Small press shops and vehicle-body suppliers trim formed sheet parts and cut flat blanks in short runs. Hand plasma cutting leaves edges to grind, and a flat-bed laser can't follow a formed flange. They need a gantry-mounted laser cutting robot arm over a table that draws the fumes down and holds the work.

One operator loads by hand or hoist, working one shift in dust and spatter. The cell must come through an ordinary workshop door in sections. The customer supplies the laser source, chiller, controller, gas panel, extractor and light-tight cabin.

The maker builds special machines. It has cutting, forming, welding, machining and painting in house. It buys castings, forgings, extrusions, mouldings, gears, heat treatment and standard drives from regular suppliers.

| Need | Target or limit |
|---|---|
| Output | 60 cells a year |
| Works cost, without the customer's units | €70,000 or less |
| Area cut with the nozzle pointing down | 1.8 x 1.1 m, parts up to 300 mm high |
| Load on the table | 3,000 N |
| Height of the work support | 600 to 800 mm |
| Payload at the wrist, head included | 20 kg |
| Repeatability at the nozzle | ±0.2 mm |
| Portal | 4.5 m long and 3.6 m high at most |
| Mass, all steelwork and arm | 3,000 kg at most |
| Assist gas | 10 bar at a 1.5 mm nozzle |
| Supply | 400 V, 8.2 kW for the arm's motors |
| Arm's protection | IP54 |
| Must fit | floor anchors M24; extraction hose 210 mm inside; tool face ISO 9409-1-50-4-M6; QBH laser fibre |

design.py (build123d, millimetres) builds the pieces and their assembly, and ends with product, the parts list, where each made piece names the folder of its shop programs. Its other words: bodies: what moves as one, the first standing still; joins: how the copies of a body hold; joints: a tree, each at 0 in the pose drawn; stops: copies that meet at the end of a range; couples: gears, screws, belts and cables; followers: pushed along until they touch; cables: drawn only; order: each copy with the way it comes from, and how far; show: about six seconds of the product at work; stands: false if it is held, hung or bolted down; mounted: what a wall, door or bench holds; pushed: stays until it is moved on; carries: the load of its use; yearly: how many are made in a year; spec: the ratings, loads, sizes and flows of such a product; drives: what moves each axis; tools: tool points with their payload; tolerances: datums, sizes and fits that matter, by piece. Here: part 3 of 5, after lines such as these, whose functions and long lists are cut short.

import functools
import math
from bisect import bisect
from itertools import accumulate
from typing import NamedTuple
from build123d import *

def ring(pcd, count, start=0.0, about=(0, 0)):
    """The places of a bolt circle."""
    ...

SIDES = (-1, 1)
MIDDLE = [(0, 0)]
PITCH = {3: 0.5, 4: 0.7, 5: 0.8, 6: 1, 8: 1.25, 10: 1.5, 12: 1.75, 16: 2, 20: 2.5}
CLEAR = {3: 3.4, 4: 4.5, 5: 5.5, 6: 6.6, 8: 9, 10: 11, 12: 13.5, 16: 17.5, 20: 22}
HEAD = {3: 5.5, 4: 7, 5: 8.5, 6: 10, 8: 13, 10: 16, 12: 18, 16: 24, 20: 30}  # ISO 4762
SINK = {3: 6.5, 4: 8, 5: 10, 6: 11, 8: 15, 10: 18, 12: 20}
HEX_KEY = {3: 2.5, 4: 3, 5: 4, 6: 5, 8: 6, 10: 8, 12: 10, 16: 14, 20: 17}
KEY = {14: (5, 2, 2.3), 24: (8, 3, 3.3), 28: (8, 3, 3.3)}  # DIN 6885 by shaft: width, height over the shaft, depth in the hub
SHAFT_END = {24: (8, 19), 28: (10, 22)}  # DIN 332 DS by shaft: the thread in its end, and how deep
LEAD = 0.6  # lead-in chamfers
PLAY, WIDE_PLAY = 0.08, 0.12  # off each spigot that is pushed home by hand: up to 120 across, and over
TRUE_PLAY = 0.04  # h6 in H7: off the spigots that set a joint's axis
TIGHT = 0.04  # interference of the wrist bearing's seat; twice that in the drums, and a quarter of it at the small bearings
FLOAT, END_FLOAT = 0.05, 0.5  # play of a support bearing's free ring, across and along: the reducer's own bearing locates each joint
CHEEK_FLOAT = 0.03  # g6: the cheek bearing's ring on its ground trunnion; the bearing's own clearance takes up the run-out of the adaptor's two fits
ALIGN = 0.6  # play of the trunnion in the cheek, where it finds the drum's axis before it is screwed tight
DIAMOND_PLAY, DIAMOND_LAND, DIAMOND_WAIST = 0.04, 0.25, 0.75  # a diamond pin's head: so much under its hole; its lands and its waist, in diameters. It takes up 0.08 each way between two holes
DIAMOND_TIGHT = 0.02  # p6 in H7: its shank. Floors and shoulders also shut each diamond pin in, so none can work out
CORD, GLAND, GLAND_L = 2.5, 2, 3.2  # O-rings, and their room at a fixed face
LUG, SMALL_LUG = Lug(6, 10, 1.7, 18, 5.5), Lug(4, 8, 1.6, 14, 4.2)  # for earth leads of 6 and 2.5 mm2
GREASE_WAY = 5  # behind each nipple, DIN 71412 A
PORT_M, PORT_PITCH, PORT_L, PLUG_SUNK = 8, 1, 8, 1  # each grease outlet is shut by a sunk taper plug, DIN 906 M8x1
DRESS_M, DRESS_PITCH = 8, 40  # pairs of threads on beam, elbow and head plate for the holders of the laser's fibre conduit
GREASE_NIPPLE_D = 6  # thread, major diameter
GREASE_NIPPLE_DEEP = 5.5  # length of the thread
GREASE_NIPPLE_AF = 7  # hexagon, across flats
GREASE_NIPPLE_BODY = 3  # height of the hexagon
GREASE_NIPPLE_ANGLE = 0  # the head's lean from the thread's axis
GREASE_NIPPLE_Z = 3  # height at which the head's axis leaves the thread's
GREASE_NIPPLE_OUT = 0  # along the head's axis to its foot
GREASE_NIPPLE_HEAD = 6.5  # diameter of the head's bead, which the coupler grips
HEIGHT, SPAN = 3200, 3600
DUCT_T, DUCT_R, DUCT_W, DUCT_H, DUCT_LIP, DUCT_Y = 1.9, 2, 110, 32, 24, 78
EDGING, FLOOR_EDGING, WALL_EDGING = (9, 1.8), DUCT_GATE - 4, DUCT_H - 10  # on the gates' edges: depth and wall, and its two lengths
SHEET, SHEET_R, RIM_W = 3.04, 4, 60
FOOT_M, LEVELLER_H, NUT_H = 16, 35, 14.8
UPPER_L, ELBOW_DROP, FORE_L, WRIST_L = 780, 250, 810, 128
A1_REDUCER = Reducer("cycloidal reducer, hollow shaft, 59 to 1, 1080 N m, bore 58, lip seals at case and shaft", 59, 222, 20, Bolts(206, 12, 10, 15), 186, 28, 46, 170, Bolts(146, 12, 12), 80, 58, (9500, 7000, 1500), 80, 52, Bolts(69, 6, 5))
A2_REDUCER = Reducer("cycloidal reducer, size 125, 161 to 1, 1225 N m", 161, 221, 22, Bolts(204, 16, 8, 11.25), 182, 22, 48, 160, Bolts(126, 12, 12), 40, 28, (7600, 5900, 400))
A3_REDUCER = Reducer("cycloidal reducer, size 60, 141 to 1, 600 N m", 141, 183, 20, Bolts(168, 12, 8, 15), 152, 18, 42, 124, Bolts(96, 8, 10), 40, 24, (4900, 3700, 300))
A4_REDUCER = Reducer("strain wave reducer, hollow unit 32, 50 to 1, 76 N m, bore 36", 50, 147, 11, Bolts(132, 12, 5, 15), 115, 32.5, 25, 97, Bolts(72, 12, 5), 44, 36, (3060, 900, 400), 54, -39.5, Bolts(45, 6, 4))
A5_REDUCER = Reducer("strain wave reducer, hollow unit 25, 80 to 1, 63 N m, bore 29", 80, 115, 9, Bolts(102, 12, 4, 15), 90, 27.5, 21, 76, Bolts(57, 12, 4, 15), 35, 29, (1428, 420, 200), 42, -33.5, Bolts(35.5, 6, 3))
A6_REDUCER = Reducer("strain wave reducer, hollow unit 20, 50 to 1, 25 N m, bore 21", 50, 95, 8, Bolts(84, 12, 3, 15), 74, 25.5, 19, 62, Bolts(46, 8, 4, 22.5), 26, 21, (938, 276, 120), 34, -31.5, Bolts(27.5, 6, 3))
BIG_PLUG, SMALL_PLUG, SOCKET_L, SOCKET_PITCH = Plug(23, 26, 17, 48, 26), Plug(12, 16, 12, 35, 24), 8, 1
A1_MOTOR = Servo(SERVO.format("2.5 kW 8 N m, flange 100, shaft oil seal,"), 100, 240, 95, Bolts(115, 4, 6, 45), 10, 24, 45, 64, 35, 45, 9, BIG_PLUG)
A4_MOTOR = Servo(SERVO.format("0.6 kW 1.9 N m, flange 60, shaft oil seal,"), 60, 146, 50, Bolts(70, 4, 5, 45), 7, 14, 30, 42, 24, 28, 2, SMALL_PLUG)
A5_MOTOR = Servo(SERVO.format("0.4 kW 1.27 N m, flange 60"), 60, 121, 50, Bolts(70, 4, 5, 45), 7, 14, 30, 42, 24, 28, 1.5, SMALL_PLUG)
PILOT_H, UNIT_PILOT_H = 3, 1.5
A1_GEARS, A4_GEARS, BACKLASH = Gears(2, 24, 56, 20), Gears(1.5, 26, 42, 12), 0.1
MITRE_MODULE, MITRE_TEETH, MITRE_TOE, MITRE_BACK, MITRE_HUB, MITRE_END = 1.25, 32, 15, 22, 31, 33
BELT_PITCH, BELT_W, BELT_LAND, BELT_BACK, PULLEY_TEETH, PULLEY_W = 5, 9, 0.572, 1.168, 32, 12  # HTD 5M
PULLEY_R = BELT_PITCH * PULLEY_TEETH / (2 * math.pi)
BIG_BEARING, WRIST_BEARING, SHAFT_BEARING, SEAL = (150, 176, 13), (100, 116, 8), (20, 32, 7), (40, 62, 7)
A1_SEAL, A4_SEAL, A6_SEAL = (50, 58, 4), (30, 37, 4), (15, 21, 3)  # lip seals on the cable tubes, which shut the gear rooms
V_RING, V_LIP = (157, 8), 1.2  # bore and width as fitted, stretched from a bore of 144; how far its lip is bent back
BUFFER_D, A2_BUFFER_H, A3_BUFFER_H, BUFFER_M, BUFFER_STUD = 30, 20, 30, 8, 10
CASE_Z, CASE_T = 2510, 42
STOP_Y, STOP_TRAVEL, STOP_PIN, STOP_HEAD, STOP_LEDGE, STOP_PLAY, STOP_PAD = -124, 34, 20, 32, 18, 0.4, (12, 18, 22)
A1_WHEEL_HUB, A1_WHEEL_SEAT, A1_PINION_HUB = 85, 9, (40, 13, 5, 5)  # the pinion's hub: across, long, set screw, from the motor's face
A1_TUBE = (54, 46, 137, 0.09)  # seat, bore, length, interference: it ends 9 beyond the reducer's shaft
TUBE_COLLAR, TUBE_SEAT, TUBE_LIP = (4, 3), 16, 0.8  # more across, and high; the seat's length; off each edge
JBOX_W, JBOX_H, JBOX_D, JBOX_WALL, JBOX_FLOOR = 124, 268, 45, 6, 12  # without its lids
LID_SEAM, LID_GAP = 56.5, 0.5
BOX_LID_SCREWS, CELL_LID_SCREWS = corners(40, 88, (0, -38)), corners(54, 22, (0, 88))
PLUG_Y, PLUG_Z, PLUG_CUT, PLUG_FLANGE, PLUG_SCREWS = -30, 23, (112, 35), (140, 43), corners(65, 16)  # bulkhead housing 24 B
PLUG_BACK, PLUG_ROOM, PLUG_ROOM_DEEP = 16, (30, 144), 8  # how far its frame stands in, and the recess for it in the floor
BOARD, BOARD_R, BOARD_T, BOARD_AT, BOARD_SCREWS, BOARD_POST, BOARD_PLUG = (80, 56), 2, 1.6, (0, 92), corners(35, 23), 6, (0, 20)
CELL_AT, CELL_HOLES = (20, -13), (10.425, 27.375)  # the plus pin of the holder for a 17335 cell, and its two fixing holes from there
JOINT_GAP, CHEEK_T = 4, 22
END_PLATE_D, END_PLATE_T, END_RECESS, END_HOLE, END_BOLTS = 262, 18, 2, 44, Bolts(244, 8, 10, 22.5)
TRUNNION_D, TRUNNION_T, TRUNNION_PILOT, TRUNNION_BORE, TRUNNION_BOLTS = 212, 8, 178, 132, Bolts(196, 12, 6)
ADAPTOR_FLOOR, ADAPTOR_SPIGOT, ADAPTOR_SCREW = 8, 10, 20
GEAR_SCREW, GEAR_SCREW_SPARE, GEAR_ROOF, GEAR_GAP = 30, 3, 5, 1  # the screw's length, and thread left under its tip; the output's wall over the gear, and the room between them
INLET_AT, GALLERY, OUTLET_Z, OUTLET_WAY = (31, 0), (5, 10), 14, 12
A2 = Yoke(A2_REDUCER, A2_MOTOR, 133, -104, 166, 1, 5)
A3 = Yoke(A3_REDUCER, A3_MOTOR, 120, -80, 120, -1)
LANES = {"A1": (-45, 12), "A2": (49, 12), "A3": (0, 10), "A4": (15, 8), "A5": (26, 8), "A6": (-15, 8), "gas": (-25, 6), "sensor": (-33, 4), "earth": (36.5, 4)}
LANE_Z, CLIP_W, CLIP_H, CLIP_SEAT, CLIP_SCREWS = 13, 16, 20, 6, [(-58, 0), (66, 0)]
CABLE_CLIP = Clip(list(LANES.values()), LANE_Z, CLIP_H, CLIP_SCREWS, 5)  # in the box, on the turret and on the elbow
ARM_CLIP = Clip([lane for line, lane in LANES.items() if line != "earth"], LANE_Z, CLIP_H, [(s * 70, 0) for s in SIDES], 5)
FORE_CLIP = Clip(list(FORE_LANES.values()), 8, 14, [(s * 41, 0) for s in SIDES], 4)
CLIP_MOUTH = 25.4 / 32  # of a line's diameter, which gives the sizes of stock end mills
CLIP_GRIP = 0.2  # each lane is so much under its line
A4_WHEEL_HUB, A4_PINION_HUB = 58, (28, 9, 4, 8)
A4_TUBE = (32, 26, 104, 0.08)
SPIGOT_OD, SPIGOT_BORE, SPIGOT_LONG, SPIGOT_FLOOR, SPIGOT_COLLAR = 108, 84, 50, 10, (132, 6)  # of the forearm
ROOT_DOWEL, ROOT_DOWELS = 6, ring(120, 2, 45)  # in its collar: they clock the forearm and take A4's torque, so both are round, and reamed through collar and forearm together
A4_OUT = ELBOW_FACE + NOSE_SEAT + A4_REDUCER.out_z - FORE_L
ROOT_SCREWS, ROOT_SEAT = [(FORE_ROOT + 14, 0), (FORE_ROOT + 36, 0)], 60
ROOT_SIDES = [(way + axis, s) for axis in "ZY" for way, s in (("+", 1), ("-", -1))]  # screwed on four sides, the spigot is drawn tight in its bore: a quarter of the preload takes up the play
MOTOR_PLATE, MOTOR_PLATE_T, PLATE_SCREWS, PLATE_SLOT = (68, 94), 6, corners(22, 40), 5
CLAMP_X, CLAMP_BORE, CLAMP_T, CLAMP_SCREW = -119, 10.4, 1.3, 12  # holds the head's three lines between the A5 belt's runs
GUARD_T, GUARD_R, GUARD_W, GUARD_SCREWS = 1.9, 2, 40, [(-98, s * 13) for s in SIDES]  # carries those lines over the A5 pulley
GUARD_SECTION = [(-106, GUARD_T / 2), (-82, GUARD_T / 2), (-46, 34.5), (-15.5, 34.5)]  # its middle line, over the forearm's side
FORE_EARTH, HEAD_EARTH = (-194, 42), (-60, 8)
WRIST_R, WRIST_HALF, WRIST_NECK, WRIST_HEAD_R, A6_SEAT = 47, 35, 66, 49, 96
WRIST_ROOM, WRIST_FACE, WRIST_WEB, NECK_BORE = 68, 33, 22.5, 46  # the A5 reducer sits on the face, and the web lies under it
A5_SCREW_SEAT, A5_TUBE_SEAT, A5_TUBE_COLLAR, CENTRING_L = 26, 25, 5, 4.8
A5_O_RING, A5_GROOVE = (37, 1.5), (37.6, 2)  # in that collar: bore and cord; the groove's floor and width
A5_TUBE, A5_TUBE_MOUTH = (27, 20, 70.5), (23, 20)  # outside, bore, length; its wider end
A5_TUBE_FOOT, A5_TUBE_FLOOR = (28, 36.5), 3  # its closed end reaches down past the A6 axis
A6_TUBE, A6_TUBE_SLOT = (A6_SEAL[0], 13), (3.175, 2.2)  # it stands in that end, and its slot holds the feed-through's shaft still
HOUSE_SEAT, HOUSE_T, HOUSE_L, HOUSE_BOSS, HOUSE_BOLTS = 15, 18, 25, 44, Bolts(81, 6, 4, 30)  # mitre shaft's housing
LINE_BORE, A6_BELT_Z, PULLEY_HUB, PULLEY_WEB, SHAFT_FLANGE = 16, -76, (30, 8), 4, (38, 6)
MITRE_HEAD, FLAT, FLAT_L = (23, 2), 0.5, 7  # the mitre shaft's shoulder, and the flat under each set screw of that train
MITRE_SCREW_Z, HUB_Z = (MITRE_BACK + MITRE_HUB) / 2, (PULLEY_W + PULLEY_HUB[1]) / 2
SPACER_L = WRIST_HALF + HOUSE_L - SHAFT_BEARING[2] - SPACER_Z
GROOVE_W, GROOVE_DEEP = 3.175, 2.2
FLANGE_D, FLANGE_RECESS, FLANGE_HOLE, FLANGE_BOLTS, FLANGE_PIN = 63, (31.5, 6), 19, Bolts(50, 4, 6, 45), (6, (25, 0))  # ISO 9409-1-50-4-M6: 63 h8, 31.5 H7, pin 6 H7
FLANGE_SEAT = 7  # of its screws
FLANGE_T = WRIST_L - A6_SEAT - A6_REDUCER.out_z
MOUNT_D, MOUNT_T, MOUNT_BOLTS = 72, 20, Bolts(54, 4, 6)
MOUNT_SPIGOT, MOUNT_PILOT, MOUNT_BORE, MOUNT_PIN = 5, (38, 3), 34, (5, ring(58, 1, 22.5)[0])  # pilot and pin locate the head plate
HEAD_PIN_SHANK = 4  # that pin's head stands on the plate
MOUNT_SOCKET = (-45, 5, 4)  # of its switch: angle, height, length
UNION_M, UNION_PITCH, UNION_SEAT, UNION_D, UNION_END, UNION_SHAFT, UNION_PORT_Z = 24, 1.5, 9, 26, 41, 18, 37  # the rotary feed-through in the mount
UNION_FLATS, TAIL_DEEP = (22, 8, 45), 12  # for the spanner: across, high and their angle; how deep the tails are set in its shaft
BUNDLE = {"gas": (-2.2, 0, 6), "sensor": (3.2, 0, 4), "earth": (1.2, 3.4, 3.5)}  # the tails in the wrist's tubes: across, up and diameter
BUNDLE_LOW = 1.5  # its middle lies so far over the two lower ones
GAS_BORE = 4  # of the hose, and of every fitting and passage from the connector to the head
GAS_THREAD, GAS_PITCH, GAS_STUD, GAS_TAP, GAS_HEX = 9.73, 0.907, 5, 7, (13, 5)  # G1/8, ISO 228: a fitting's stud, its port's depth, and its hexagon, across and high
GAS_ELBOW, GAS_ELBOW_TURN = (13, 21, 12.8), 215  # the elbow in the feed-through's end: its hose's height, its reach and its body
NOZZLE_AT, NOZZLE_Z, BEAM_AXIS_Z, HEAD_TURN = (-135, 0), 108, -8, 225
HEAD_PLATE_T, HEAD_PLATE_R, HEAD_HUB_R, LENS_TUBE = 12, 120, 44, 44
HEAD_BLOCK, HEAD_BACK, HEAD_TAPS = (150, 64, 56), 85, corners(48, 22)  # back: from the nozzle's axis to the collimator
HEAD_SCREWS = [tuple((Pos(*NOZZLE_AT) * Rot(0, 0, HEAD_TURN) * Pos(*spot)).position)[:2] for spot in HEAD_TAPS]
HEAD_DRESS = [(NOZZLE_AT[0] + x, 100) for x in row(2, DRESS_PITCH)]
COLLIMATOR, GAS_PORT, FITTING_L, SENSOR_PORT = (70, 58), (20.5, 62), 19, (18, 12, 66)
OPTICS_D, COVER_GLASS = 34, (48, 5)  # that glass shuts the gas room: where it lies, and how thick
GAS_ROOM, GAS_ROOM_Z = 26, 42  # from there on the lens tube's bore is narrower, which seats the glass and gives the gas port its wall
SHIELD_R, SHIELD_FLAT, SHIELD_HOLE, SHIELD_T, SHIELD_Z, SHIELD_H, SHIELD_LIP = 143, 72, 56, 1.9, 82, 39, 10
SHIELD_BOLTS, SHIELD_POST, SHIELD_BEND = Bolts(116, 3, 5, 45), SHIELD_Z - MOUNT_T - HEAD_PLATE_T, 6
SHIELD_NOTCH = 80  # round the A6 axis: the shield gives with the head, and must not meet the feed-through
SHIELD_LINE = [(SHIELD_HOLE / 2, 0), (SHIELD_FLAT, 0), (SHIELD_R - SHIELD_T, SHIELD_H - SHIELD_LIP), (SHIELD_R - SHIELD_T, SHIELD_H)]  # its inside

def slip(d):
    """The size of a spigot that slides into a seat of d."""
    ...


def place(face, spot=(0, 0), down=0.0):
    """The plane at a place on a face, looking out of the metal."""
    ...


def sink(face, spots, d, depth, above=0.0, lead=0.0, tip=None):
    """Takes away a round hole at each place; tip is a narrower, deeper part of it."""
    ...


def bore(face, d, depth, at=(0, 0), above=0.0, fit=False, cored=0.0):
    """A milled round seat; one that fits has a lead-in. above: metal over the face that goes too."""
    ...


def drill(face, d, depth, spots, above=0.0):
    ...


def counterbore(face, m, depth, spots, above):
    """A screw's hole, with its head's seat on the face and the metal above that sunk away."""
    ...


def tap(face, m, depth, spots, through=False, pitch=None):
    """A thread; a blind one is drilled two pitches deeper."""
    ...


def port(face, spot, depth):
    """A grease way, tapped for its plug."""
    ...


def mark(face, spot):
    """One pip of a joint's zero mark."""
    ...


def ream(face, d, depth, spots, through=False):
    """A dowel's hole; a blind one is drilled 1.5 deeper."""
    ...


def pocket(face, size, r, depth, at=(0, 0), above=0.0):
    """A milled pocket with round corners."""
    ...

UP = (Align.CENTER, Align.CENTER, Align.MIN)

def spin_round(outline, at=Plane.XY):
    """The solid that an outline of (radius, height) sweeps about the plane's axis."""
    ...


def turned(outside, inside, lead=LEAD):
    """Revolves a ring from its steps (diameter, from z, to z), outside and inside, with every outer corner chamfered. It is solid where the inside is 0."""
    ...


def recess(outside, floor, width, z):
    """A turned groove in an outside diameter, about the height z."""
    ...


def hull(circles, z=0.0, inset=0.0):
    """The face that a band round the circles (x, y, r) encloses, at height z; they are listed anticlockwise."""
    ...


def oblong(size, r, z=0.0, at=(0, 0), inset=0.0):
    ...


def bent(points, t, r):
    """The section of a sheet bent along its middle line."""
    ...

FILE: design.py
def lid(low, high, screws):
    with BuildPart() as plate:
        with BuildSketch():
            with Locations((0, (low + high) / 2)):
                RectangleRounded(JBOX_W, high - low, 5)
            with Locations(*screws):
                Circle(CLEAR[4] / 2, mode=Mode.SUBTRACT)
        extrude(amount=SHEET)
    return plate.part


def make_box_lid():
    return lid(-JBOX_H / 2, LID_SEAM, BOX_LID_SCREWS)


def make_battery_lid():
    return lid(LID_SEAM + LID_GAP, JBOX_H / 2, CELL_LID_SCREWS)


def make_wrist_motor_plate():
    top = ("+Z", MOTOR_PLATE_T)
    with BuildPart() as plate:
        extrude(oblong(MOTOR_PLATE, 6), MOTOR_PLATE_T, dir=(0, 0, 1))
        bore(top, A5_MOTOR.pilot, MOTOR_PLATE_T, fit=True)
        tap(top, A5_MOTOR.bolts.m, MOTOR_PLATE_T, A5_MOTOR.bolts.spots(), through=True)
        for at in PLATE_SCREWS:  # slots, to tighten the belt
            pocket(top, (CLEAR[5] + PLATE_SLOT, CLEAR[5]), 2.7, MOTOR_PLATE_T, at)
    return plate.part


def make_head_plate():
    under = ("+Z", HEAD_PLATE_T)
    with BuildPart() as plate:
        extrude(hull([(0, 0, HEAD_HUB_R), (*NOZZLE_AT, HEAD_PLATE_R)]), HEAD_PLATE_T, dir=(0, 0, 1))
        bore(under, LENS_TUBE, HEAD_PLATE_T, NOZZLE_AT, fit=True)
        bore(under, MOUNT_PILOT[0], HEAD_PLATE_T, fit=True)
        ream(under, HEAD_PIN_SHANK, HEAD_PLATE_T, MOUNT_PIN[1:], through=True)
        tap(under, DRESS_M, HEAD_PLATE_T, HEAD_DRESS, through=True)
        drill(under, CLEAR[6], HEAD_PLATE_T, MOUNT_BOLTS.spots() + HEAD_SCREWS)
        tap(under, SHIELD_BOLTS.m, HEAD_PLATE_T, SHIELD_BOLTS.spots(NOZZLE_AT), through=True)
        tap(under, SMALL_LUG.m, 8, [HEAD_EARTH])
    return plate.part


def clip_outline(clip):
    (left, _), (right, _) = clip.screws
    return Plane.XZ * oblong((right - left + CLIP_W, clip.high), 2, at=((left + right) / 2, clip.high / 2))


def clip_bar(clip, tapped=False):
    """The harness snaps into it, line by line. Its screws go through it, or into it from behind."""
    with BuildPart() as bar:
        extrude(clip_outline(clip), CLIP_W / 2, both=True)
        for x, d in clip.lanes:
            drill(("+Y", CLIP_W / 2), d - CLIP_GRIP, CLIP_W, [(x, clip.lane_z)])
            half, lip = CLIP_MOUTH * d / 2, clip.high - LEAD
            with BuildSketch(Plane.XZ):
                Polygon(*[(x + s * u, z) for s in SIDES for u, z in ((half, clip.lane_z), (half, lip), (half + LEAD, clip.high))[::s]], align=None)
            extrude(amount=CLIP_W, both=True, mode=Mode.SUBTRACT)
        if tapped:
            tap(("-Z", 0), clip.m, clip.high, clip.screws, through=True)
        else:
            counterbore(("+Z", CLIP_SEAT), clip.m, CLIP_SEAT, clip.screws, clip.high - CLIP_SEAT)
    return bar.part


def make_cable_clip():
    return clip_bar(CABLE_CLIP)


def make_arm_clip():
    """The A2 line goes out by its own lane, and comes back to its motor by that of A1."""
    return clip_bar(ARM_CLIP, tapped=True)


def make_forearm_clip():
    return clip_bar(FORE_CLIP)


def make_line_guard():
    """Its y runs along the forearm."""
    with BuildPart() as guard:
        extrude(Plane.YZ * bent(GUARD_SECTION, GUARD_T, GUARD_R), GUARD_W / 2, both=True)
        with Locations(*[(across, along) for along, across in GUARD_SCREWS]):
            Hole(CLEAR[4] / 2)
    return guard.part


@functools.cache
def shield_inside():
    with BuildLine() as line:
        FilletPolyline(*SHIELD_LINE, radius=SHIELD_BEND)
    return line.wire()


def make_spatter_shield():
    with BuildPart() as shield:
        revolve(Plane.XZ * Face(shield_inside().offset_2d(SHIELD_T, side=Side.RIGHT)), Axis.Z)
        drill(("-Z", -SHIELD_T), CLEAR[SHIELD_BOLTS.m], SHIELD_T, [(x, -y) for x, y in SHIELD_BOLTS.spots()])
        bore(("+Z", SHIELD_H), SHIELD_NOTCH, SHIELD_H, (-NOZZLE_AT[0], 0))
    return shield.part


# ================================================================ turned pieces
def make_trunnion():
    drum, width, (neck, neck_l) = -(CHEEK_T - TRUNNION_T + JOINT_GAP), BIG_BEARING[2], V_RING
    with BuildPart() as trunnion:
        turned([(BIG_BEARING[0] - CHEEK_FLOAT, drum - width, drum + END_FLOAT), (neck, drum + END_FLOAT, drum + neck_l), (TRUNNION_PILOT - ALIGN, drum + neck_l, 0), (TRUNNION_D, 0, TRUNNION_T)],
               [(TRUNNION_BORE, drum - width, TRUNNION_T)])
        drill(("+Z", TRUNNION_T), CLEAR[TRUNNION_BOLTS.m], TRUNNION_T, TRUNNION_BOLTS.spots())
    return trunnion.part


def outlet(j):
    """The face and the place of an adaptor's grease outlet."""
    return ("+X" if j.outlet > 0 else "-X", j.outlet * j.reducer.od / 2), (0, OUTLET_Z)


def adaptor(j):
    """Joins motor and reducer, centres both in the drum, and shuts in the reducer's grease."""
    r, top, floor, low = j.reducer, j.reducer.depth + ADAPTOR_FLOOR, ADAPTOR_FLOOR - 0.5, -ADAPTOR_SPIGOT
    with BuildPart() as part:
        turned([(r.body - TRUE_PLAY, low, 0), (r.od, 0, top)],
               [(j.motor.pilot, low, low + PILOT_H + 1), (SEAL[0] + 6, low + PILOT_H + 1, floor - SEAL[2]),
                (SEAL[1], floor - SEAL[2], floor), (r.body, floor, top - GLAND_L), (r.body + 2 * GLAND, top - GLAND_L, top)])
        drill(("+Z", top), CLEAR[r.bolts.m], top, r.bolts.spots())
        tap(("-Z", low), j.motor.bolts.m, ADAPTOR_SCREW - j.motor.flange + 2 * PITCH[j.motor.bolts.m], j.motor.bolts.spots())
        port(*outlet(j), (r.od - r.body) / 2 + 0.5)
    return part.part


def make_a2_adaptor():
    return adaptor(A2)


def make_a3_adaptor():
    return adaptor(A3)


def end_plate(r):
    top = ("+Z", END_PLATE_T)
    with BuildPart() as plate:
        turned([(slip(END_PLATE_D), 0, END_PLATE_T)], [(r.out_d, 0, END_RECESS), (END_HOLE, END_RECESS, END_PLATE_T)])
        drill(top, CLEAR[r.out_bolts.m], END_PLATE_T, r.out_bolts.spots())
        drill(top, CLEAR[END_BOLTS.m], END_PLATE_T, END_BOLTS.spots())
        tap(top, GREASE_NIPPLE_D, END_PLATE_T - END_RECESS, [INLET_AT], through=True)
    return plate.part


def make_a2_end_plate():
    return end_plate(A2_REDUCER)


def make_a3_end_plate():
    return end_plate(A3_REDUCER)


def cable_tube(seal, od, hole, length, tight):
    """It stands still in a reducer's spinning shaft and beyond its end, and keeps the cables off it; the wheel's lip seal runs on its hardened and ground track."""
    with BuildPart() as tube:
        turned([(seal[0], -length, -TUBE_SEAT), (od + tight, -TUBE_SEAT, 0), (od + TUBE_COLLAR[0], 0, TUBE_COLLAR[1])], [(hole, -length, TUBE_COLLAR[1])], TUBE_LIP)
    return tube.part


def make_a1_cable_tube():
    return cable_tube(A1_SEAL, *A1_TUBE)


def make_a4_cable_tube():
    return cable_tube(A4_SEAL, *A4_TUBE)


def make_a1_stop_pin():
    """z = 0 is the gear case's underside."""
    top = CASE_T - STOP_PLAY
    with BuildPart() as pin:
        turned([(STOP_PIN, -2, STOP_LEDGE), (STOP_HEAD, STOP_LEDGE, top)], [(0, -2, top)])
    return pin.part


def make_a5_cable_tube():
    """Its collar is shut in under the centring ring, and seals in the wrist by an O-ring. With the A6 tube it makes an elbow that parts the lines from the mitre gears' grease."""
    (od, hole, length), (mouth, mouth_l), (foot, foot_l) = A5_TUBE, A5_TUBE_MOUTH, A5_TUBE_FOOT
    floor = A5_TUBE_FLOOR - foot_l
    with BuildPart() as tube:
        turned([(foot, -foot_l, 0), (slip(A5_REDUCER.pilot), 0, A5_TUBE_COLLAR), (od, A5_TUBE_COLLAR, length)],
               [(0, -foot_l, floor), (hole, floor, length - mouth_l), (mouth, length - mouth_l, length)])
        recess(slip(A5_REDUCER.pilot), *A5_GROOVE, A5_TUBE_COLLAR / 2)
        ream(("+X", foot / 2), A6_TUBE[0], 8, [(0, -A5_TUBE_SEAT)], through=True)
    return tube.part


def make_centring_ring():
    with BuildPart() as ring_:
        turned([(slip(A5_REDUCER.pilot), 0, CENTRING_L)], [(A5_REDUCER.shaft + 2, 0, CENTRING_L)], 0.3)
    return ring_.part


def make_a6_cable_tube():
    """It stands still while A6 turns round it; z = 0 is the wrist's centre, and it ends level with the floor of the tool flange's recess."""
    (od, hole), (wide, deep), start, end = A6_TUBE, A6_TUBE_SLOT, A5_TUBE[1] / 2, WRIST_L - FLANGE_RECESS[1]
    with BuildPart() as tube:
        turned([(od - TRUE_PLAY, start, end)], [(hole, start, end)], 0.3)
        with Locations((0, 0, end)):
            Box(wide, 2 * od, 2 * deep, mode=Mode.SUBTRACT)
    return tube.part


def tooth_gaps(module, teeth, z, width):
    """Cuts involute teeth, 20 degrees, one of them along +x."""
    pitch_r, pressure = module * teeth / 2, math.radians(20)
    base, tip, root = pitch_r * math.cos(pressure), pitch_r + module + 0.2, pitch_r - 1.25 * module
    involute = lambda r: math.tan(a := math.acos(min(base / r, 1))) - a
    half = lambda r: math.pi / (2 * teeth) + BACKLASH / (2 * pitch_r) - involute(pitch_r) + involute(r)
    at = lambda r, s: (r * math.cos(math.pi / teeth + s * half(r)), r * math.sin(math.pi / teeth + s * half(r)))
    low = max(base, root + 0.3 * module)
    with BuildSketch(mode=Mode.PRIVATE) as gap:
        with BuildLine():
            for s in SIDES:
                ThreePointArc(at(low, s), at(pitch_r, s), at(tip, s))
            Polyline(at(low, -1), at(root, -1), at(root, 1), at(low, 1))
            Line(at(tip, -1), at(tip, 1))
        make_face()
    with BuildSketch(Plane.XY.offset(z), mode=Mode.PRIVATE) as gaps:
        with PolarLocations(0, teeth):
            add(gap.sketch)
    extrude(gaps.sketch, width, dir=(0, 0, 1), mode=Mode.SUBTRACT)


def pinion(gears, motor, hub):
    hub_d, hub_l, screw, _ = hub
    top, (key_w, _, key_h) = hub_l + gears.face + 2, KEY[motor.shaft]
    with BuildPart() as gear:
        turned([(hub_d, 0, hub_l), (gears.module * (gears.pinion + 2), hub_l, top)], [(motor.shaft, 0, top)], 0.4)
        tooth_gaps(gears.module, gears.pinion, hub_l, top - hub_l)
        Box(motor.shaft / 2 + key_h, key_w, top, align=(Align.MIN, Align.CENTER, Align.MIN), mode=Mode.SUBTRACT)
        tap(("+X", hub_d / 2), screw, (hub_d - motor.shaft) / 2, [(0, hub_l / 2)], through=True)
    return gear.part


def make_a1_pinion():
    return pinion(A1_GEARS, A1_MOTOR, A1_PINION_HUB)


def make_a4_pinion():
    return pinion(A4_GEARS, A4_MOTOR, A4_PINION_HUB)


def wheel(gears, r, hub, start, seat, seal):
    """z = 0 lies on the reducer's input end; the teeth begin at start, and the screws bear on seat, under which the lip seal lies."""
    top, recess = start + gears.face, math.ceil(r.in_bolts.pcd + HEAD[r.in_bolts.m] + 2)
    inside = [(r.in_d, -END_RECESS, 0), (seal[1] - 4, 0, seat - seal[2]), (seal[1], seat - seal[2], seat)] + [(recess, seat, top)] * (seat < top)
    with BuildPart() as gear:
        turned([(hub, -END_RECESS, start), (gears.module * (gears.wheel + 2), start, top)], inside, 0.4)
        tooth_gaps(gears.module, gears.wheel, start, gears.face)
        drill(("-Z", 0), CLEAR[r.in_bolts.m], seat, r.in_bolts.spots())
    return gear.part


def make_a1_wheel():
    return wheel(A1_GEARS, A1_REDUCER, A1_WHEEL_HUB, A1_WHEEL_SEAT, A1_WHEEL_SEAT, A1_SEAL)


def make_a4_wheel():
    return wheel(A4_GEARS, A4_REDUCER, A4_WHEEL_HUB, 0, A4_GEARS.face, A4_SEAL)


def make_forearm_spigot():
    r, neck = A4_REDUCER, SPIGOT_COLLAR[1]
    top = neck + SPIGOT_LONG
    with BuildPart() as spigot:
        turned([(slip(r.pilot), -UNIT_PILOT_H, 0), (SPIGOT_COLLAR[0], 0, neck), (SPIGOT_OD - TRUE_PLAY, neck, top)], [(r.shaft + 2, -UNIT_PILOT_H, SPIGOT_FLOOR), (SPIGOT_BORE, SPIGOT_FLOOR, top)], 0.4)
        drill(("-Z", 0), CLEAR[r.out_bolts.m], SPIGOT_FLOOR, r.out_bolts.spots())
        ream(("-Z", 0), ROOT_DOWEL, neck, ROOT_DOWELS, through=True)
        mark(("-Y", -SPIGOT_COLLAR[0] / 2), (0, neck / 2))
        for side, s in ROOT_SIDES:
            tap((side.replace("Z", "X"), s * SPIGOT_OD / 2), 8, (SPIGOT_OD - SPIGOT_BORE) / 2 + 0.5, [(0, x - A4_OUT) for x, _ in ROOT_SCREWS], through=True)
    return spigot.part


def belt_grooves(z, width):
    root = PULLEY_R - BELT_LAND - GROOVE_DEEP
    with BuildSketch(Plane.XY.offset(z), mode=Mode.PRIVATE) as grooves:
        with PolarLocations(root + GROOVE_W, PULLEY_TEETH):
            SlotOverall(2 * GROOVE_W, GROOVE_W)
    extrude(grooves.sketch, width, dir=(0, 0, 1), mode=Mode.SUBTRACT)


def make_a5_pulley():
    r, low, top = A5_REDUCER, -4.5, 6.5
    with BuildPart() as pulley:
        turned([(round(2 * (PULLEY_R - BELT_LAND), 2), low, top)], [(r.in_d, low, 0), (r.bore, 0, PULLEY_WEB), (r.in_d, PULLEY_WEB, top)], 0.3)
        belt_grooves(low, top - low)
        drill(("+Z", PULLEY_WEB), CLEAR[r.in_bolts.m], PULLEY_WEB, r.in_bolts.spots())
    return pulley.part


def make_mitre_housing():
    seat, width = SHAFT_BEARING[1] - TIGHT / 4, SHAFT_BEARING[2]
    inner = MITRE_END - WRIST_HALF + width
    with BuildPart() as housing:
        turned([(slip(WRIST_ROOM), -3, 0), (WRIST_BEARING[0] + TIGHT, 0, HOUSE_SEAT), (WRIST_BEARING[0] + 5, HOUSE_SEAT, HOUSE_T), (HOUSE_BOSS, HOUSE_T, HOUSE_L)],
               [(seat, -3, inner), (SHAFT_BEARING[1] - 3, inner, HOUSE_L - width), (seat, HOUSE_L - width, HOUSE_L)], 0.4)
        drill(("+Z", HOUSE_T), CLEAR[HOUSE_BOLTS.m], HOUSE_T, HOUSE_BOLTS.spots())
    return housing.part


def set_screw_flat(z):
    pocket(("+X", SHAFT_BEARING[0] / 2 - FLAT), (SHAFT_BEARING[0] - 6, FLAT_L), 2.7, 0, (0, z), above=FLAT + 0.5)


def make_mitre_shaft():
    """Gear, bearings, spacer and pulley go on one after the other, against its head."""
    end, (head, head_l) = PULLEY_W / 2 - A6_BELT_Z, MITRE_HEAD
    with BuildPart() as shaft:
        turned([(head, MITRE_TOE - head_l, MITRE_TOE), (SHAFT_BEARING[0] + TIGHT / 4, MITRE_TOE, end)], [(0, MITRE_TOE - head_l, end)], 0.4)
        for z in (MITRE_SCREW_Z, -A6_BELT_Z - HUB_Z):
            set_screw_flat(z)
    return shaft.part


def make_bearing_spacer():
    with BuildPart() as spacer:
        turned([(MITRE_HEAD[0], 0, SPACER_L)], [(SHAFT_BEARING[0] + 0.2, 0, SPACER_L)], 0.2)
    return spacer.part


def make_a6_input_shaft():
    r, (flange_d, flange_t) = A6_REDUCER, SHAFT_FLANGE
    end = A6_SEAT + r.in_z
    with BuildPart() as shaft:
        turned([(SHAFT_BEARING[0], MITRE_TOE, MITRE_END), (SHAFT_BEARING[0] + 1.4, MITRE_END, end - flange_t), (flange_d, end - flange_t, end + END_RECESS)],
               [(LINE_BORE, MITRE_TOE, end), (r.in_d, end, end + END_RECESS)], 0.3)
        drill(("+Z", end), CLEAR[r.in_bolts.m], flange_t, r.in_bolts.spots())
        set_screw_flat(MITRE_SCREW_Z)
    return shaft.part


def make_tool_flange():  # ISO 9409-1-50-4-M6
    r, face, (recess, deep) = A6_REDUCER, ("+Z", FLANGE_T), FLANGE_RECESS
    seal = UNIT_PILOT_H + A6_SEAL[2]
    with BuildPart() as flange:
        turned([(slip(r.pilot), -UNIT_PILOT_H, 0), (FLANGE_D - TRUE_PLAY / 2, 0, FLANGE_T)],
               [(r.shaft + 2, -UNIT_PILOT_H, UNIT_PILOT_H), (A6_SEAL[1], UNIT_PILOT_H, seal), (FLANGE_HOLE, seal, FLANGE_T - deep), (recess, FLANGE_T - deep, FLANGE_T)], 0.3)
        counterbore(("+Z", FLANGE_SEAT), r.out_bolts.m, FLANGE_SEAT, r.out_bolts.spots(), FLANGE_T - FLANGE_SEAT)
        tap(face, FLANGE_BOLTS.m, FLANGE_T, FLANGE_BOLTS.spots(), through=True)
        ream(face, FLANGE_PIN[0], 7, [FLANGE_PIN[1]])
        mark(("+Y", FLANGE_D / 2), (0, FLANGE_T / 2))
    return flange.part


def make_backup_board():
    with BuildPart() as board:
        with BuildSketch():
            RectangleRounded(*BOARD, BOARD_R)
            with Locations(*BOARD_SCREWS, *[(CELL_AT[0] - x, CELL_AT[1]) for x in CELL_HOLES]):
                Circle(1.6, mode=Mode.SUBTRACT)
        extrude(amount=BOARD_T)
    return board.part


# ================================================================ bought parts
def disc(d, z0, z1, mode=Mode.ADD, spots=MIDDLE):
    with Locations(*[(x, y, min(z0, z1)) for x, y in spots]):
        Cylinder(d / 2, abs(z1 - z0), align=UP, mode=mode)


def hexagon(flats, z0, z1, mode=Mode.ADD):
    with BuildSketch(Plane.XY.offset(z0), mode=Mode.PRIVATE) as outline:
        RegularPolygon(flats / 2, 6, major_radius=False)
    extrude(outline.sketch, z1 - z0, dir=(0, 0, 1), mode=mode)


@functools.cache
def make_screw(m, length):
    tip, r = min(0.12 * m, 0.6), HEAD[m] / 2
    with BuildPart() as screw:
        add(spin_round([(0, -length), (m / 2 - tip, -length), (m / 2, tip - length), (m / 2, 0), (r, 0), (r, 0.9 * m), (r - 0.09 * m, m), (0, m)]))
        hexagon(HEX_KEY[m], 0.45 * m, m, Mode.SUBTRACT)
    return screw.part


@functools.cache
def make_button_screw(m, length):
    r, high = 0.95 * m, 0.55 * m
    with BuildPart() as screw:
        with BuildSketch(Plane.XZ):
            with BuildLine():
                Polyline((0.38 * m, high), (0, high), (0, -length), (0.38 * m, -length), (m / 2, 0.12 * m - length), (m / 2, 0), (r, 0), (r, 0.15 * high))
                ThreePointArc((r, 0.15 * high), (0.7 * m, 0.68 * high), (0.38 * m, high))
            make_face()
        revolve(axis=Axis.Z)
        hexagon(0.6 * m, 0.4 * high, high, Mode.SUBTRACT)
    return screw.part


@functools.cache
def make_set_screw(m, length):
    with BuildPart() as screw:
        disc(m, -length, 0)
        hexagon(m / 2, -length / 2, 0, Mode.SUBTRACT)
    return screw.part


@functools.cache
def make_dowel(d, length):
    with BuildPart() as pin:
        disc(d, 0, length)
        chamfer(pin.edges().filter_by(GeomType.CIRCLE), d / 12)
    return pin.part


def make_diamond_pin(d, length, shank_d, shank):
    """Its round shank is pressed in; its head is relieved along x, toward the round dowel."""
    r, land, waist = (d - DIAMOND_PLAY) / 2, DIAMOND_LAND * d / 2, DIAMOND_WAIST * d / 2
    tip = math.sqrt(r ** 2 - land ** 2) * waist / (waist - land)
    with BuildPart() as pin:
        with BuildSketch(Plane.XY.offset(shank)):
            Polygon((waist, 0), (0, tip), (-waist, 0), (0, -tip), align=None)
        extrude(amount=length - shank)
        add(spin_round([(0, shank), (r, shank), (r, length - 2 * LEAD), (r - LEAD, length), (0, length)]), mode=Mode.INTERSECT)
        r = (shank_d + DIAMOND_TIGHT) / 2
        add(spin_round([(0, 0), (r - LEAD / 4, 0), (r, LEAD), (r, shank), (0, shank)]))
    return pin.part


def make_nut(m, height):
    with BuildPart() as nut:
        hexagon(HEAD[m], 0, height)
        Hole(m / 2)
    return nut.part


def make_leveller():
    """Levelling foot M16 x 80, base 80; z = 0 is the floor."""
    with BuildPart() as foot:
        add(spin_round([(0, 0), (40, 0), (40, 4), (17, 12), (14, 16), (7, 16), (7, LEVELLER_H - 9), (0, LEVELLER_H - 9)]))
        hexagon(HEAD[FOOT_M], LEVELLER_H - 9, LEVELLER_H)
        disc(FOOT_M, LEVELLER_H, LEVELLER_H + 80)
    return foot.part


def make_standoff(m, flats, length, stud):
    with BuildPart() as post:
        hexagon(flats, 0, length)
        disc(m, -stud, 0)
        disc(m, length - min(2 * m, length - 1), length, Mode.SUBTRACT)
    return post.part


def make_buffer(height):
    with BuildPart() as buffer:
        disc(BUFFER_D, 0, height)
        fillet(buffer.edges().sort_by(Axis.Z)[-1], 3)
        disc(BUFFER_M, -BUFFER_STUD, 0)
    return buffer.part


def make_stop_pad():
    with BuildPart() as pad:
        Box(*STOP_PAD, align=(Align.MAX, Align.CENTER, Align.MIN))
    return pad.part


def make_ring(inside, outside, width):
    with BuildPart() as part:
        disc(outside, 0, width)
        disc(inside, 0, width, Mode.SUBTRACT)
        chamfer(part.edges().filter_by(GeomType.CIRCLE), 0.3)
    return part.part


def make_o_ring(inside, cord=CORD):
    with BuildPart() as seal:
        Torus((inside + cord) / 2, cord / 2)
    return seal.part


def make_v_ring():
    """z = 0 is the face that its lip presses on."""
    r, width = V_RING[0] / 2, V_RING[1]
    with BuildPart() as seal:
        add(spin_round([(r, width), (r, 2.2), (r + 6.5, -V_LIP), (r + 7, 0.2), (r + 2, 3.6), (r + 4.5, 4), (r + 4.5, width)]))
    return seal.part

def make_grease_nipple_nipple():
    lean = math.radians(GREASE_NIPPLE_ANGLE)
    along = (math.sin(lean), 0, math.cos(lean))
    with BuildPart() as nipple:
        Cylinder(GREASE_NIPPLE_D / 2, GREASE_NIPPLE_DEEP, align=(Align.CENTER, Align.CENTER, Align.MAX))
        chamfer(nipple.edges().group_by(Axis.Z)[0], 0.6)
        with BuildSketch():
            RegularPolygon(GREASE_NIPPLE_AF / 2, 6, major_radius=False, rotation=30)  # a flat faces +x
        extrude(amount=GREASE_NIPPLE_BODY)
        with BuildSketch(Plane(origin=(0, 0, GREASE_NIPPLE_Z), x_dir=(along[2], 0, -along[0]), z_dir=(0, -1, 0))):  # half the head
            f = GREASE_NIPPLE_OUT
            Polygon((0, 0), (3, 0), (3, f), (2.45, f + 1.4), (2.45, f + 2.8), (GREASE_NIPPLE_HEAD / 2, f + 3.8), (GREASE_NIPPLE_HEAD / 2, f + 4.9), (1.6, f + 7.5), (0, f + 7.5), align=None)
        revolve(axis=Axis((0, 0, GREASE_NIPPLE_Z), along))
        with Locations(Plane(origin=(0, 0, GREASE_NIPPLE_Z), x_dir=(along[2], 0, -along[0]), z_dir=along).offset(GREASE_NIPPLE_OUT + 7.5)):
            Cylinder(1, 1, mode=Mode.SUBTRACT)
            with Locations((0, 0, -0.9)):
                Sphere(0.9)  # the ball that closes it
        with Locations((0, 0, -GREASE_NIPPLE_DEEP)):
            Cylinder(1.25, GREASE_NIPPLE_DEEP + GREASE_NIPPLE_Z, align=(Align.CENTER, Align.CENTER, Align.MIN), mode=Mode.SUBTRACT)
    return nipple.part


def make_grease_plug():
    """z = 0 is its outer face; its thread tapers 1 in 16, and is drawn plain like the others."""
    with BuildPart() as plug:
        disc(PORT_M, -PORT_L, 0)
        chamfer(plug.edges().filter_by(GeomType.CIRCLE), LEAD)
        hexagon(PORT_M / 2, -PORT_L / 2, 0, Mode.SUBTRACT)
    return plug.part


def make_lug(size):
    """Its wire leaves along +x."""
    barrel_at = size.length - 7
    with BuildPart() as lug:
        with BuildSketch():
            Circle(size.palm / 2)
            Rectangle(barrel_at + 1, size.tube - 1, align=(Align.MIN, Align.CENTER))
            Circle(size.m / 2 + 0.2, mode=Mode.SUBTRACT)
        extrude(amount=size.t)
        with Locations(Plane.YZ):
            disc(size.tube - 0.1, barrel_at, size.length, spots=[(0, size.tube / 2)])
    return lug.part


def make_edging(length):
    """It grips the sheet's edge, which lies along z."""
    deep, wall = EDGING
    with BuildPart() as trim:
        with BuildSketch():
            with Locations((wall - deep / 2, 0)):
                RectangleRounded(deep, DUCT_T + 2 * wall, 1)
            Rectangle(deep, DUCT_T, align=(Align.MAX, Align.CENTER), mode=Mode.SUBTRACT)
        extrude(amount=length / 2, both=True)
    return trim.part


def make_line_clamp():
    """The lines pass along x."""
    r = CLAMP_BORE / 2
    with BuildPart() as clamp:
        with BuildSketch(Plane.YZ):
            Rectangle(CLAMP_SCREW + 5, 2 * CLAMP_T, align=Align.MIN)
            with Locations((0, r + CLAMP_T)):
                Circle(r + CLAMP_T)
                Circle(r, mode=Mode.SUBTRACT)
        extrude(amount=5, both=True)
        disc(CLEAR[4], 0, 2 * CLAMP_T, Mode.SUBTRACT, [(0, CLAMP_SCREW)])
    return clamp.part


def gas_stud():
    """A fitting's thread and hexagon; it seals on z = 0 by a captive ring."""
    disc(GAS_THREAD, -GAS_STUD, 0)
    hexagon(GAS_HEX[0], 0, GAS_HEX[1])


def make_gas_fitting():
    with BuildPart() as fitting:
        gas_stud()
        disc(11.8, 0, FITTING_L - 2.5)
        disc(9, FITTING_L - 2.5, FITTING_L)
        disc(LANES["gas"][1], 2, FITTING_L, Mode.SUBTRACT)
        Hole(GAS_BORE / 2)
    return fitting.part


def make_gas_elbow():
    """Its body swivels on its stud; the hose goes in from +x."""
    high, reach, d = GAS_ELBOW
    with BuildPart() as elbow:
        disc(d, GAS_HEX[1], high + d / 2)
        chamfer(elbow.edges().sort_by(Axis.Z)[-1], 1)
        gas_stud()
        with Locations(Plane((0, 0, high), x_dir=(0, 1, 0), z_dir=(1, 0, 0))):
            disc(d - 2.2, 0, reach)
            disc(LANES["gas"][1], 4, reach, Mode.SUBTRACT)
            disc(GAS_BORE + 0.5, 0, 4, Mode.SUBTRACT)
        disc(GAS_BORE, -GAS_STUD, high + 3, Mode.SUBTRACT)
    return elbow.part


def make_coupling(size, line, way=0):
    """It joins two lines end to end, along z; way is the bore between them."""
    d, half = size[0], size[1] / 2
    with BuildPart() as coupling:
        disc(d, 2.5 - half, half - 2.5)
        disc(line + 3, -half, half)
        for s in SIDES:
            disc(line, s, s * half, Mode.SUBTRACT)
        if way:
            Hole(way / 2)
    return coupling.part


def make_motor_plug(plug):
    """z = 0 is the motor's rear face, and the line leaves along +x."""
    with BuildPart() as part:
        disc(plug.d - 3, SOCKET_L, plug.high + plug.gland / 2 + 2)
        chamfer(part.edges().sort_by(Axis.Z)[-1], 1)
        disc(plug.d, 1, 2 * SOCKET_L)  # the ring that screws it tight
        disc(plug.m, 1, SOCKET_L, Mode.SUBTRACT)
        with Locations(Plane.YZ):
            disc(plug.gland, 0, plug.arm, spots=[(0, plug.high)])
    return part.part


def make_bearing(size, outer):
    """One ring of a ball bearing; the balls count to the outer one."""
    inside, outside, width = size
    split = inside + 0.32 * (outside - inside)
    return make_ring(split + 0.1, outside, width) if outer else make_ring(inside, split, width)


def make_reducer_case(r):
    with BuildPart() as case:
        disc(r.body - TRUE_PLAY if r.geared else slip(r.body), -r.depth, r.out_z - (4 if r.cycloidal else 1))
        chamfer(case.edges().filter_by(GeomType.CIRCLE), 0.8)
        if r.geared:  # the step at its end makes a gallery for the grease
            add(spin_round([(r.body / 2 - a * GALLERY[0], b * GALLERY[1] - r.depth) for a, b in ((0, 0), (1, 0), (1, 1), (0, 1))]), mode=Mode.SUBTRACT)
        disc(r.od, 0, r.flange)
        disc(CLEAR[r.bolts.m], 0, r.flange, Mode.SUBTRACT, r.bolts.spots())
        disc(r.out_d + 0.9, 2, r.out_z, Mode.SUBTRACT)
        if r.cycloidal:
            disc(r.out_d + 6.1, 3.95, r.out_z / 2 + 0.05, Mode.SUBTRACT)  # race of the main bearing
        disc(r.shaft + 0.9, -r.depth, 2, Mode.SUBTRACT)
    return case.part


def output_thread(r):
    """From where to where the threads in the output face run."""
    return r.out_z, r.out_z - (2 if r.cycloidal else 1.5) * r.out_bolts.m


def make_reducer_output(r):
    with BuildPart() as output:
        disc(slip(r.out_d), 2.3, r.out_z)
        chamfer(output.edges().filter_by(GeomType.CIRCLE), 0.5)
        if r.cycloidal:
            disc(r.out_d + 6, 4, r.out_z / 2)  # the main bearing, which carries the next link
        else:
            disc(r.pilot, r.out_z - 2, r.out_z, Mode.SUBTRACT)
        disc(r.out_bolts.m, *output_thread(r), Mode.SUBTRACT, r.out_bolts.spots())
        disc(r.shaft + 0.9, 0, r.out_z - GEAR_ROOF * r.geared, Mode.SUBTRACT)
        if r.geared:
            disc(GREASE_WAY, 0, r.out_z, Mode.SUBTRACT, [INLET_AT])
    return output.part


def input_thread(r):
    """From where to where the threads in a hollow input's end run."""
    return r.in_z, r.in_z + (-9 if r.cycloidal else 4.5)


def make_reducer_input(r):
    with BuildPart() as shaft:
        disc(slip(r.shaft), r.in_z, -r.depth if r.cycloidal else r.out_z + 1)
        if r.in_d > r.shaft:
            disc(slip(r.in_d), r.in_z, -r.depth - 0.4)
        disc(r.in_bolts.m, *input_thread(r), Mode.SUBTRACT, r.in_bolts.spots())
        disc(r.bore, -r.depth - 20, r.out_z + 20, Mode.SUBTRACT)
    return shaft.part


def make_input_gear(j):
    """It comes loose with its reducer, bored and keyed for the motor's shaft, and counterbored for the screw that holds it there."""
    r, (m, _), (key_w, _, key_h) = j.reducer, SHAFT_END[j.motor.shaft], KEY[j.motor.shaft]
    low, top = -r.depth - 13, r.out_z - GEAR_ROOF - GEAR_GAP
    with BuildPart() as gear:
        disc(r.shaft, low, top)
        disc(r.bore, low, j.shaft_end, Mode.SUBTRACT)
        chamfer(gear.edges().filter_by(GeomType.CIRCLE).filter_by(lambda e: abs(e.center().Z - j.shaft_end) > 1), LEAD)
        with Locations((0, 0, low)):
            Box(r.bore / 2 + key_h, key_w, j.shaft_end - low, align=(Align.MIN, Align.CENTER, Align.MIN), mode=Mode.SUBTRACT)
        sink(("+Z", top), MIDDLE, SINK[m], top - j.gear_seat, tip=(CLEAR[m], top - j.shaft_end))
    return gear.part


def servo_block(s, z0, z1):
    """A length of the motor's square body, its corners cut off flat for the driver at its four screws."""
    with BuildSketch(Plane.XY.offset(z0), mode=Mode.PRIVATE) as outline:
        Rectangle(s.frame, s.frame)
        with PolarLocations(s.bolts.pcd / 2 - HEAD[s.bolts.m] / 2 - 1, 4, 45):
            Rectangle(s.frame, s.frame, align=(Align.MIN, Align.CENTER), mode=Mode.SUBTRACT)
    extrude(outline.sketch, z1 - z0, dir=(0, 0, 1))


def make_servo_stator(s):
    """The frame with its windings and its socket; the brake lies in its rear end."""
    x, y, low = s.socket
    back = low + s.brake_l
    with BuildPart() as stator:
        with BuildSketch(Plane.XY.offset(-s.flange)):
            Rectangle(s.frame, s.frame)
            Circle(s.bolts.pcd / 2 + HEAD[s.bolts.m] / 2 + 2, mode=Mode.INTERSECT)
            with Locations(*s.bolts.spots()):
                Circle(CLEAR[s.bolts.m] / 2, mode=Mode.SUBTRACT)
        extrude(amount=s.flange)
        servo_block(s, low, -s.flange)
        disc(s.plug.d, low, low + 2 * SOCKET_L, spots=[(x, y)])
        disc(s.plug.m, low - SOCKET_L, low, spots=[(x, y)])
        disc(s.plug.m - 3, low - SOCKET_L, low - 1, Mode.SUBTRACT, [(x, y)])
        disc(slip(s.pilot), 0, PILOT_H)
        chamfer(stator.edges().sort_by(Axis.Z)[-1], 0.5)
        disc(0.55 * s.frame + 1, back, -s.flange - 8, Mode.SUBTRACT)
        disc(0.86 * s.frame, low + 3, back, Mode.SUBTRACT)
        disc(s.shaft + 0.1, low, PILOT_H, Mode.SUBTRACT)
    return stator.part


def make_servo_rotor(s):
    back, (key_w, key_h, _) = s.can_l + s.brake_l - s.length, KEY[s.shaft]
    with BuildPart() as rotor:
        disc(s.shaft, 6 - s.length, s.shaft_l)
        chamfer(rotor.edges().sort_by(Axis.Z)[-1], LEAD)
        disc(0.55 * s.frame, back + 0.3, -s.flange - 8.3)  # magnets
        disc(0.7 * s.frame, back - s.brake_l / 2 - 2, back - s.brake_l / 2 + 2)  # brake disc
        with Locations((0, 0, 7)):
            Box(s.shaft / 2 + key_h, key_w - PLAY, s.shaft_l - 9, align=(Align.MIN, Align.CENTER, Align.MIN))
        if s.shaft in SHAFT_END:
            sink(("+Z", s.shaft_l), MIDDLE, *SHAFT_END[s.shaft])
    return rotor.part


def make_servo_brake(s):
    low = s.can_l - s.length
    with BuildPart() as brake:
        disc(0.86 * s.frame, low + 3, low + s.brake_l)
        disc(0.7 * s.frame + 2, low + s.brake_l / 2 - 2.2, low + s.brake_l / 2 + 2.2, Mode.SUBTRACT)
        disc(s.shaft + 0.1, low, low + s.brake_l, Mode.SUBTRACT)
    return brake.part


def make_servo_encoder(s):
    with BuildPart() as can:
        disc(s.can, -s.length, s.can_l - s.length)
        chamfer(can.edges().sort_by(Axis.Z)[0], 2)
        disc(s.shaft + 1, 5 - s.length, s.can_l - s.length, Mode.SUBTRACT)
    return can.part


def make_pulley(hole, hub_side, nose=0):
    """Flanged HTD 5M pulley; z = 0 is the belt's middle."""
    half, (hub_d, hub_l) = PULLEY_W / 2, PULLEY_HUB
    with BuildPart() as pulley:
        disc(2 * (PULLEY_R - BELT_LAND), 1 - half, half - 1)
        belt_grooves(-half, PULLEY_W)
        for s in SIDES:
            disc(2 * PULLEY_R + 4, s * (half - 1), s * half)
        disc(hub_d, hub_side * half, hub_side * (half + hub_l))
        if nose:
            disc(hole + 3.6, hub_side * (half + hub_l), hub_side * (half + hub_l + nose))
        else:
            Box(hole / 2 + KEY[hole][2], KEY[hole][0], 40, align=(Align.MIN, Align.CENTER, Align.CENTER), mode=Mode.SUBTRACT)
        Hole(hole / 2)
        sink(("+X", hub_d / 2), [(0, hub_side * (half + hub_l / 2))], 4, hub_d / 2 - 2)
    return pulley.part


def make_belt(centres):
    """Round pulleys at x = 0 and x = -centres."""
    land, pitch_line = PULLEY_R - BELT_LAND, PULLEY_R - BELT_LAND - 0.6
    runs = [(-k * BELT_PITCH, s * pitch_line) for k in range(1, centres // BELT_PITCH) for s in SIDES]
    turns = [(x + p[0], p[1]) for x, s in ((0, 1), (-centres, -1)) for p in ring(2 * pitch_line, PULLEY_TEETH) if s * p[0] > -0.01]
    with BuildPart() as belt:
        with BuildSketch():
            with Locations((-centres / 2, 0)):
                SlotCenterToCenter(centres, 2 * (PULLEY_R + BELT_BACK))
                SlotCenterToCenter(centres, 2 * land, mode=Mode.SUBTRACT)
            with Locations(*runs, *turns):
                Circle(1.45)
        extrude(amount=BELT_W / 2, both=True)
    return belt.part


def make_mitre_gear():
    """z = 0 is the apex of the pitch cone."""
    heel, cone = MITRE_MODULE * MITRE_TEETH / 2, MITRE_MODULE * MITRE_TEETH / math.sqrt(2)
    flank = [(-1.25, 1.02), (0, 0.73), (1, 0.33)]  # height over the pitch cone and half the tooth's thickness, in modules
    polar = [(math.tan(math.pi / 4 + math.atan(h * MITRE_MODULE / cone)), k * math.tau / MITRE_TEETH + s * w * MITRE_MODULE / (heel + 0.7 * h * MITRE_MODULE))
             for k in range(MITRE_TEETH) for s in SIDES for h, w in flank[::-s]]
    star = lambda z: Wire.make_polygon([(z * r * math.cos(t), z * r * math.sin(t), z) for r, t in polar])
    with BuildPart() as gear:
        add(Solid.make_loft([star(MITRE_TOE), star(heel - 1)], True))
        add(spin_round([(0, heel - 1), (heel - 3, heel - 1), (heel - 3, MITRE_BACK), (0, MITRE_BACK)]))
        disc(PULLEY_HUB[0], MITRE_BACK, MITRE_HUB)
        disc(SHAFT_BEARING[0] + 3.6, MITRE_HUB, MITRE_END)
        Hole(SHAFT_BEARING[0] / 2)
        sink(("+X", PULLEY_HUB[0] / 2), [(0, MITRE_SCREW_Z)], 4, 7)
    return gear.part


def make_connector():
    """Bulkhead housing 24 B with power, encoder and air modules; z = 0 is its seat."""
    with BuildPart() as plug:
        extrude(oblong(PLUG_FLANGE, 4), 4, dir=(0, 0, 1))
        extrude(oblong((PLUG_CUT[0] + 6, PLUG_CUT[1] + 8), 5, 4), 22, dir=(0, 0, 1))
        extrude(oblong(PLUG_CUT, 5, inset=0.5), PLUG_BACK, dir=(0, 0, -1))
        extrude(oblong(PLUG_CUT, 4, 26), 14, dir=(0, 0, -1), mode=Mode.SUBTRACT)
        disc(CLEAR[4], 0, 4, Mode.SUBTRACT, PLUG_SCREWS)
    return plug.part


def make_collision_mount():
    """In a crash its sprung half gives by up to 12 degrees or 6 mm, which is 20 mm or more at the nozzle in a tilt, opens two contacts, and seats again; it can't come off."""
    (pilot, pilot_h), (angle, socket_z, socket_l) = MOUNT_PILOT, MOUNT_SOCKET
    with BuildPart() as mount:
        disc(MOUNT_D, 0, MOUNT_T)
        disc(FLANGE_RECESS[0] - TRUE_PLAY, -MOUNT_SPIGOT, 0)
        disc(pilot - TRUE_PLAY, MOUNT_T, MOUNT_T + pilot_h)
        chamfer([mount.edges().sort_by(Axis.Z)[k] for k in (0, -1)], LEAD)
        with Locations((0, 0, MOUNT_T / 2)):  # where it gives
            Torus(MOUNT_D / 2, 0.8, mode=Mode.SUBTRACT)
        with Locations(Rot(0, 0, angle) * Plane.YZ.location):
            disc(7, MOUNT_D / 2 - 1, MOUNT_D / 2 + socket_l, spots=[(0, socket_z)])
        Hole(UNION_M / 2)
        disc(MOUNT_BORE, UNION_SEAT, MOUNT_T + pilot_h, Mode.SUBTRACT)
        sink(("+Z", MOUNT_T), FLANGE_BOLTS.spots(), SINK[6], MOUNT_T - 7, tip=(CLEAR[6], MOUNT_T))
        disc(6, MOUNT_T - 10, MOUNT_T, Mode.SUBTRACT, MOUNT_BOLTS.spots())
        disc(FLANGE_PIN[0], 0, 8, Mode.SUBTRACT, [FLANGE_PIN[1]])
        disc(MOUNT_PIN[0], MOUNT_T - 6, MOUNT_T, Mode.SUBTRACT, MOUNT_PIN[1:])
    return mount.part


def make_feed_through_housing():
    """It turns with the tool; the gas leaves by a port in its end, and three potted leads by its side, under the head plate."""
    flats, flats_h, turn = UNION_FLATS
    with BuildPart() as housing:
        disc(UNION_M, -MOUNT_SPIGOT, UNION_SEAT)
        disc(UNION_D, UNION_SEAT, UNION_END)
        disc(UNION_SHAFT + 0.1, -MOUNT_SPIGOT, HEAD_UNDER + 0.1, Mode.SUBTRACT)
        disc(UNION_SHAFT + 3.1, UNION_SEAT + 1.95, HEAD_UNDER - 1.95, Mode.SUBTRACT)  # bearings, seals and slip rings
        with Locations((0, 0, UNION_END)), PolarLocations(flats / 2, 2, turn):
            Box(UNION_D, UNION_D, flats_h, align=(Align.MIN, Align.CENTER, Align.MAX), mode=Mode.SUBTRACT)
        sink(("+Z", UNION_END), MIDDLE, GAS_THREAD, GAS_TAP, tip=(GAS_BORE, UNION_END - HEAD_UNDER))
    return housing.part


def make_feed_through_shaft():
    """It stands still: its socket fits over the A6 tube, and two tangs lie in that tube's slot. It comes with hose, sensor lead and earth lead set in it and leak-tested, as tails."""
    (od, hole), (wide, deep), end = A6_TUBE, A6_TUBE_SLOT, -FLANGE_RECESS[1]
    with BuildPart() as shaft:
        disc(UNION_SHAFT, end - deep + 0.2, HEAD_UNDER)
        disc(UNION_SHAFT + 3, UNION_SEAT + 2, HEAD_UNDER - 2)
        disc(od + TRUE_PLAY, end - deep, end + 0.2, Mode.SUBTRACT)
        with Locations((0, 0, end + 0.2)):
            Box(wide - 0.2, od + 1, deep, align=(Align.CENTER, Align.CENTER, Align.MAX))
        disc(hole, end - deep, 0, Mode.SUBTRACT)
        for y, up, d in BUNDLE.values():
            disc(d, 0, TAIL_DEEP, Mode.SUBTRACT, [(BUNDLE_LOW - up, y)])
        y, up, _ = BUNDLE["gas"]
        for spot, z in (((BUNDLE_LOW - up, y), TAIL_DEEP), ((0, 0), HEAD_UNDER)):  # the gas way slants from the hose's end to the axis, clear of the two leads
            with BuildSketch(Plane.XY.offset(z)), Locations(spot):
                Circle(GAS_BORE / 2)
        loft(mode=Mode.SUBTRACT)
    return shaft.part


BEAM_WAY = Plane((-HEAD_BACK, 0, BEAM_AXIS_Z), x_dir=(0, 1, 0), z_dir=(1, 0, 0))
GAS_WAY = Rot(0, 0, -HEAD_TURN) * place(("+X", GAS_PORT[0]), (0, GAS_PORT[1])).location


def make_head_body():
    """The flat cutting head stands about its nozzle's axis; the light comes in along x, and a mirror turns it down."""
    length, width, height = HEAD_BLOCK
    with BuildPart() as block:
        with Locations((length / 2 - HEAD_BACK, 0, MOUNT_T - height / 2)):
            Box(length, width, height)
        chamfer(block.edges().group_by(Axis.Z)[0].sort_by(Axis.X)[-1], 14)
        fillet(block.edges().filter_by(Axis.Z), 4)
        disc(slip(LENS_TUBE), MOUNT_T, NOZZLE_Z - 26)
        disc(OPTICS_D, BEAM_AXIS_Z - 17, GAS_ROOM_Z, Mode.SUBTRACT)
        disc(GAS_ROOM, GAS_ROOM_Z, NOZZLE_Z - 26, Mode.SUBTRACT)
        disc(OPTICS_D, COVER_GLASS[0], sum(COVER_GLASS), Mode.SUBTRACT)
        with Locations(BEAM_WAY):
            disc(28, 0, HEAD_BACK, Mode.SUBTRACT)
        with Locations(GAS_WAY):
            disc(GAS_HEX[0] + 3, 0, 3, Mode.SUBTRACT)
            disc(GAS_THREAD, -GAS_PORT[0], 0, Mode.SUBTRACT)
        disc(6, MOUNT_T - 11, MOUNT_T, Mode.SUBTRACT, HEAD_TAPS)
    return block.part


def make_collimator():
    length, side = COLLIMATOR
    with BuildPart() as case:
        with Locations(BEAM_WAY):
            Box(side, side - 4, length, align=(Align.CENTER, Align.CENTER, Align.MAX))
        fillet(case.edges().filter_by(Axis.X), 6)
        with Locations(BEAM_WAY):
            disc(36, -length - 12, -length)  # fibre socket QBH
            disc(28, -length + 20, 0, Mode.SUBTRACT)
            disc(15.5, -length - 12, 0, Mode.SUBTRACT)
    return case.part


def make_fold_mirror():
    with BuildPart() as mirror_:
        disc(OPTICS_D, BEAM_AXIS_Z - 17, BEAM_AXIS_Z + 17)
        split(bisect_by=Plane((0, 0, BEAM_AXIS_Z + 1), z_dir=(1, 0, -1)))
    return mirror_.part


def make_lens(z, t):
    with BuildPart() as glass:
        disc(OPTICS_D, z, z + t)
    return glass.part


def make_nozzle_insulator():
    with BuildPart() as ceramic:
        add(spin_round([(6, NOZZLE_Z - 26), (LENS_TUBE / 2 - 2, NOZZLE_Z - 26), (14, NOZZLE_Z - 15), (6, NOZZLE_Z - 15)]))
    return ceramic.part


def make_nozzle():
    with BuildPart() as nozzle:
        add(spin_round([(6, NOZZLE_Z - 15), (14, NOZZLE_Z - 15), (14, NOZZLE_Z - 10), (2.5, NOZZLE_Z), (0.75, NOZZLE_Z)]))
    return nozzle.part


# ================================================================ where things lie
FLIP, LIE_X, LIE_Y = Rot(180, 0, 0), Rot(0, 90, 0), Rot(90, 0, 0)  # turn a piece's z to -z, +x and -y
WORLD = Location()
ENDS = [Rot(0, 0, turn) for turn in (0, 180)]
POSTS = [end * Pos(SPAN / 2, 0, 0) for end in ENDS]
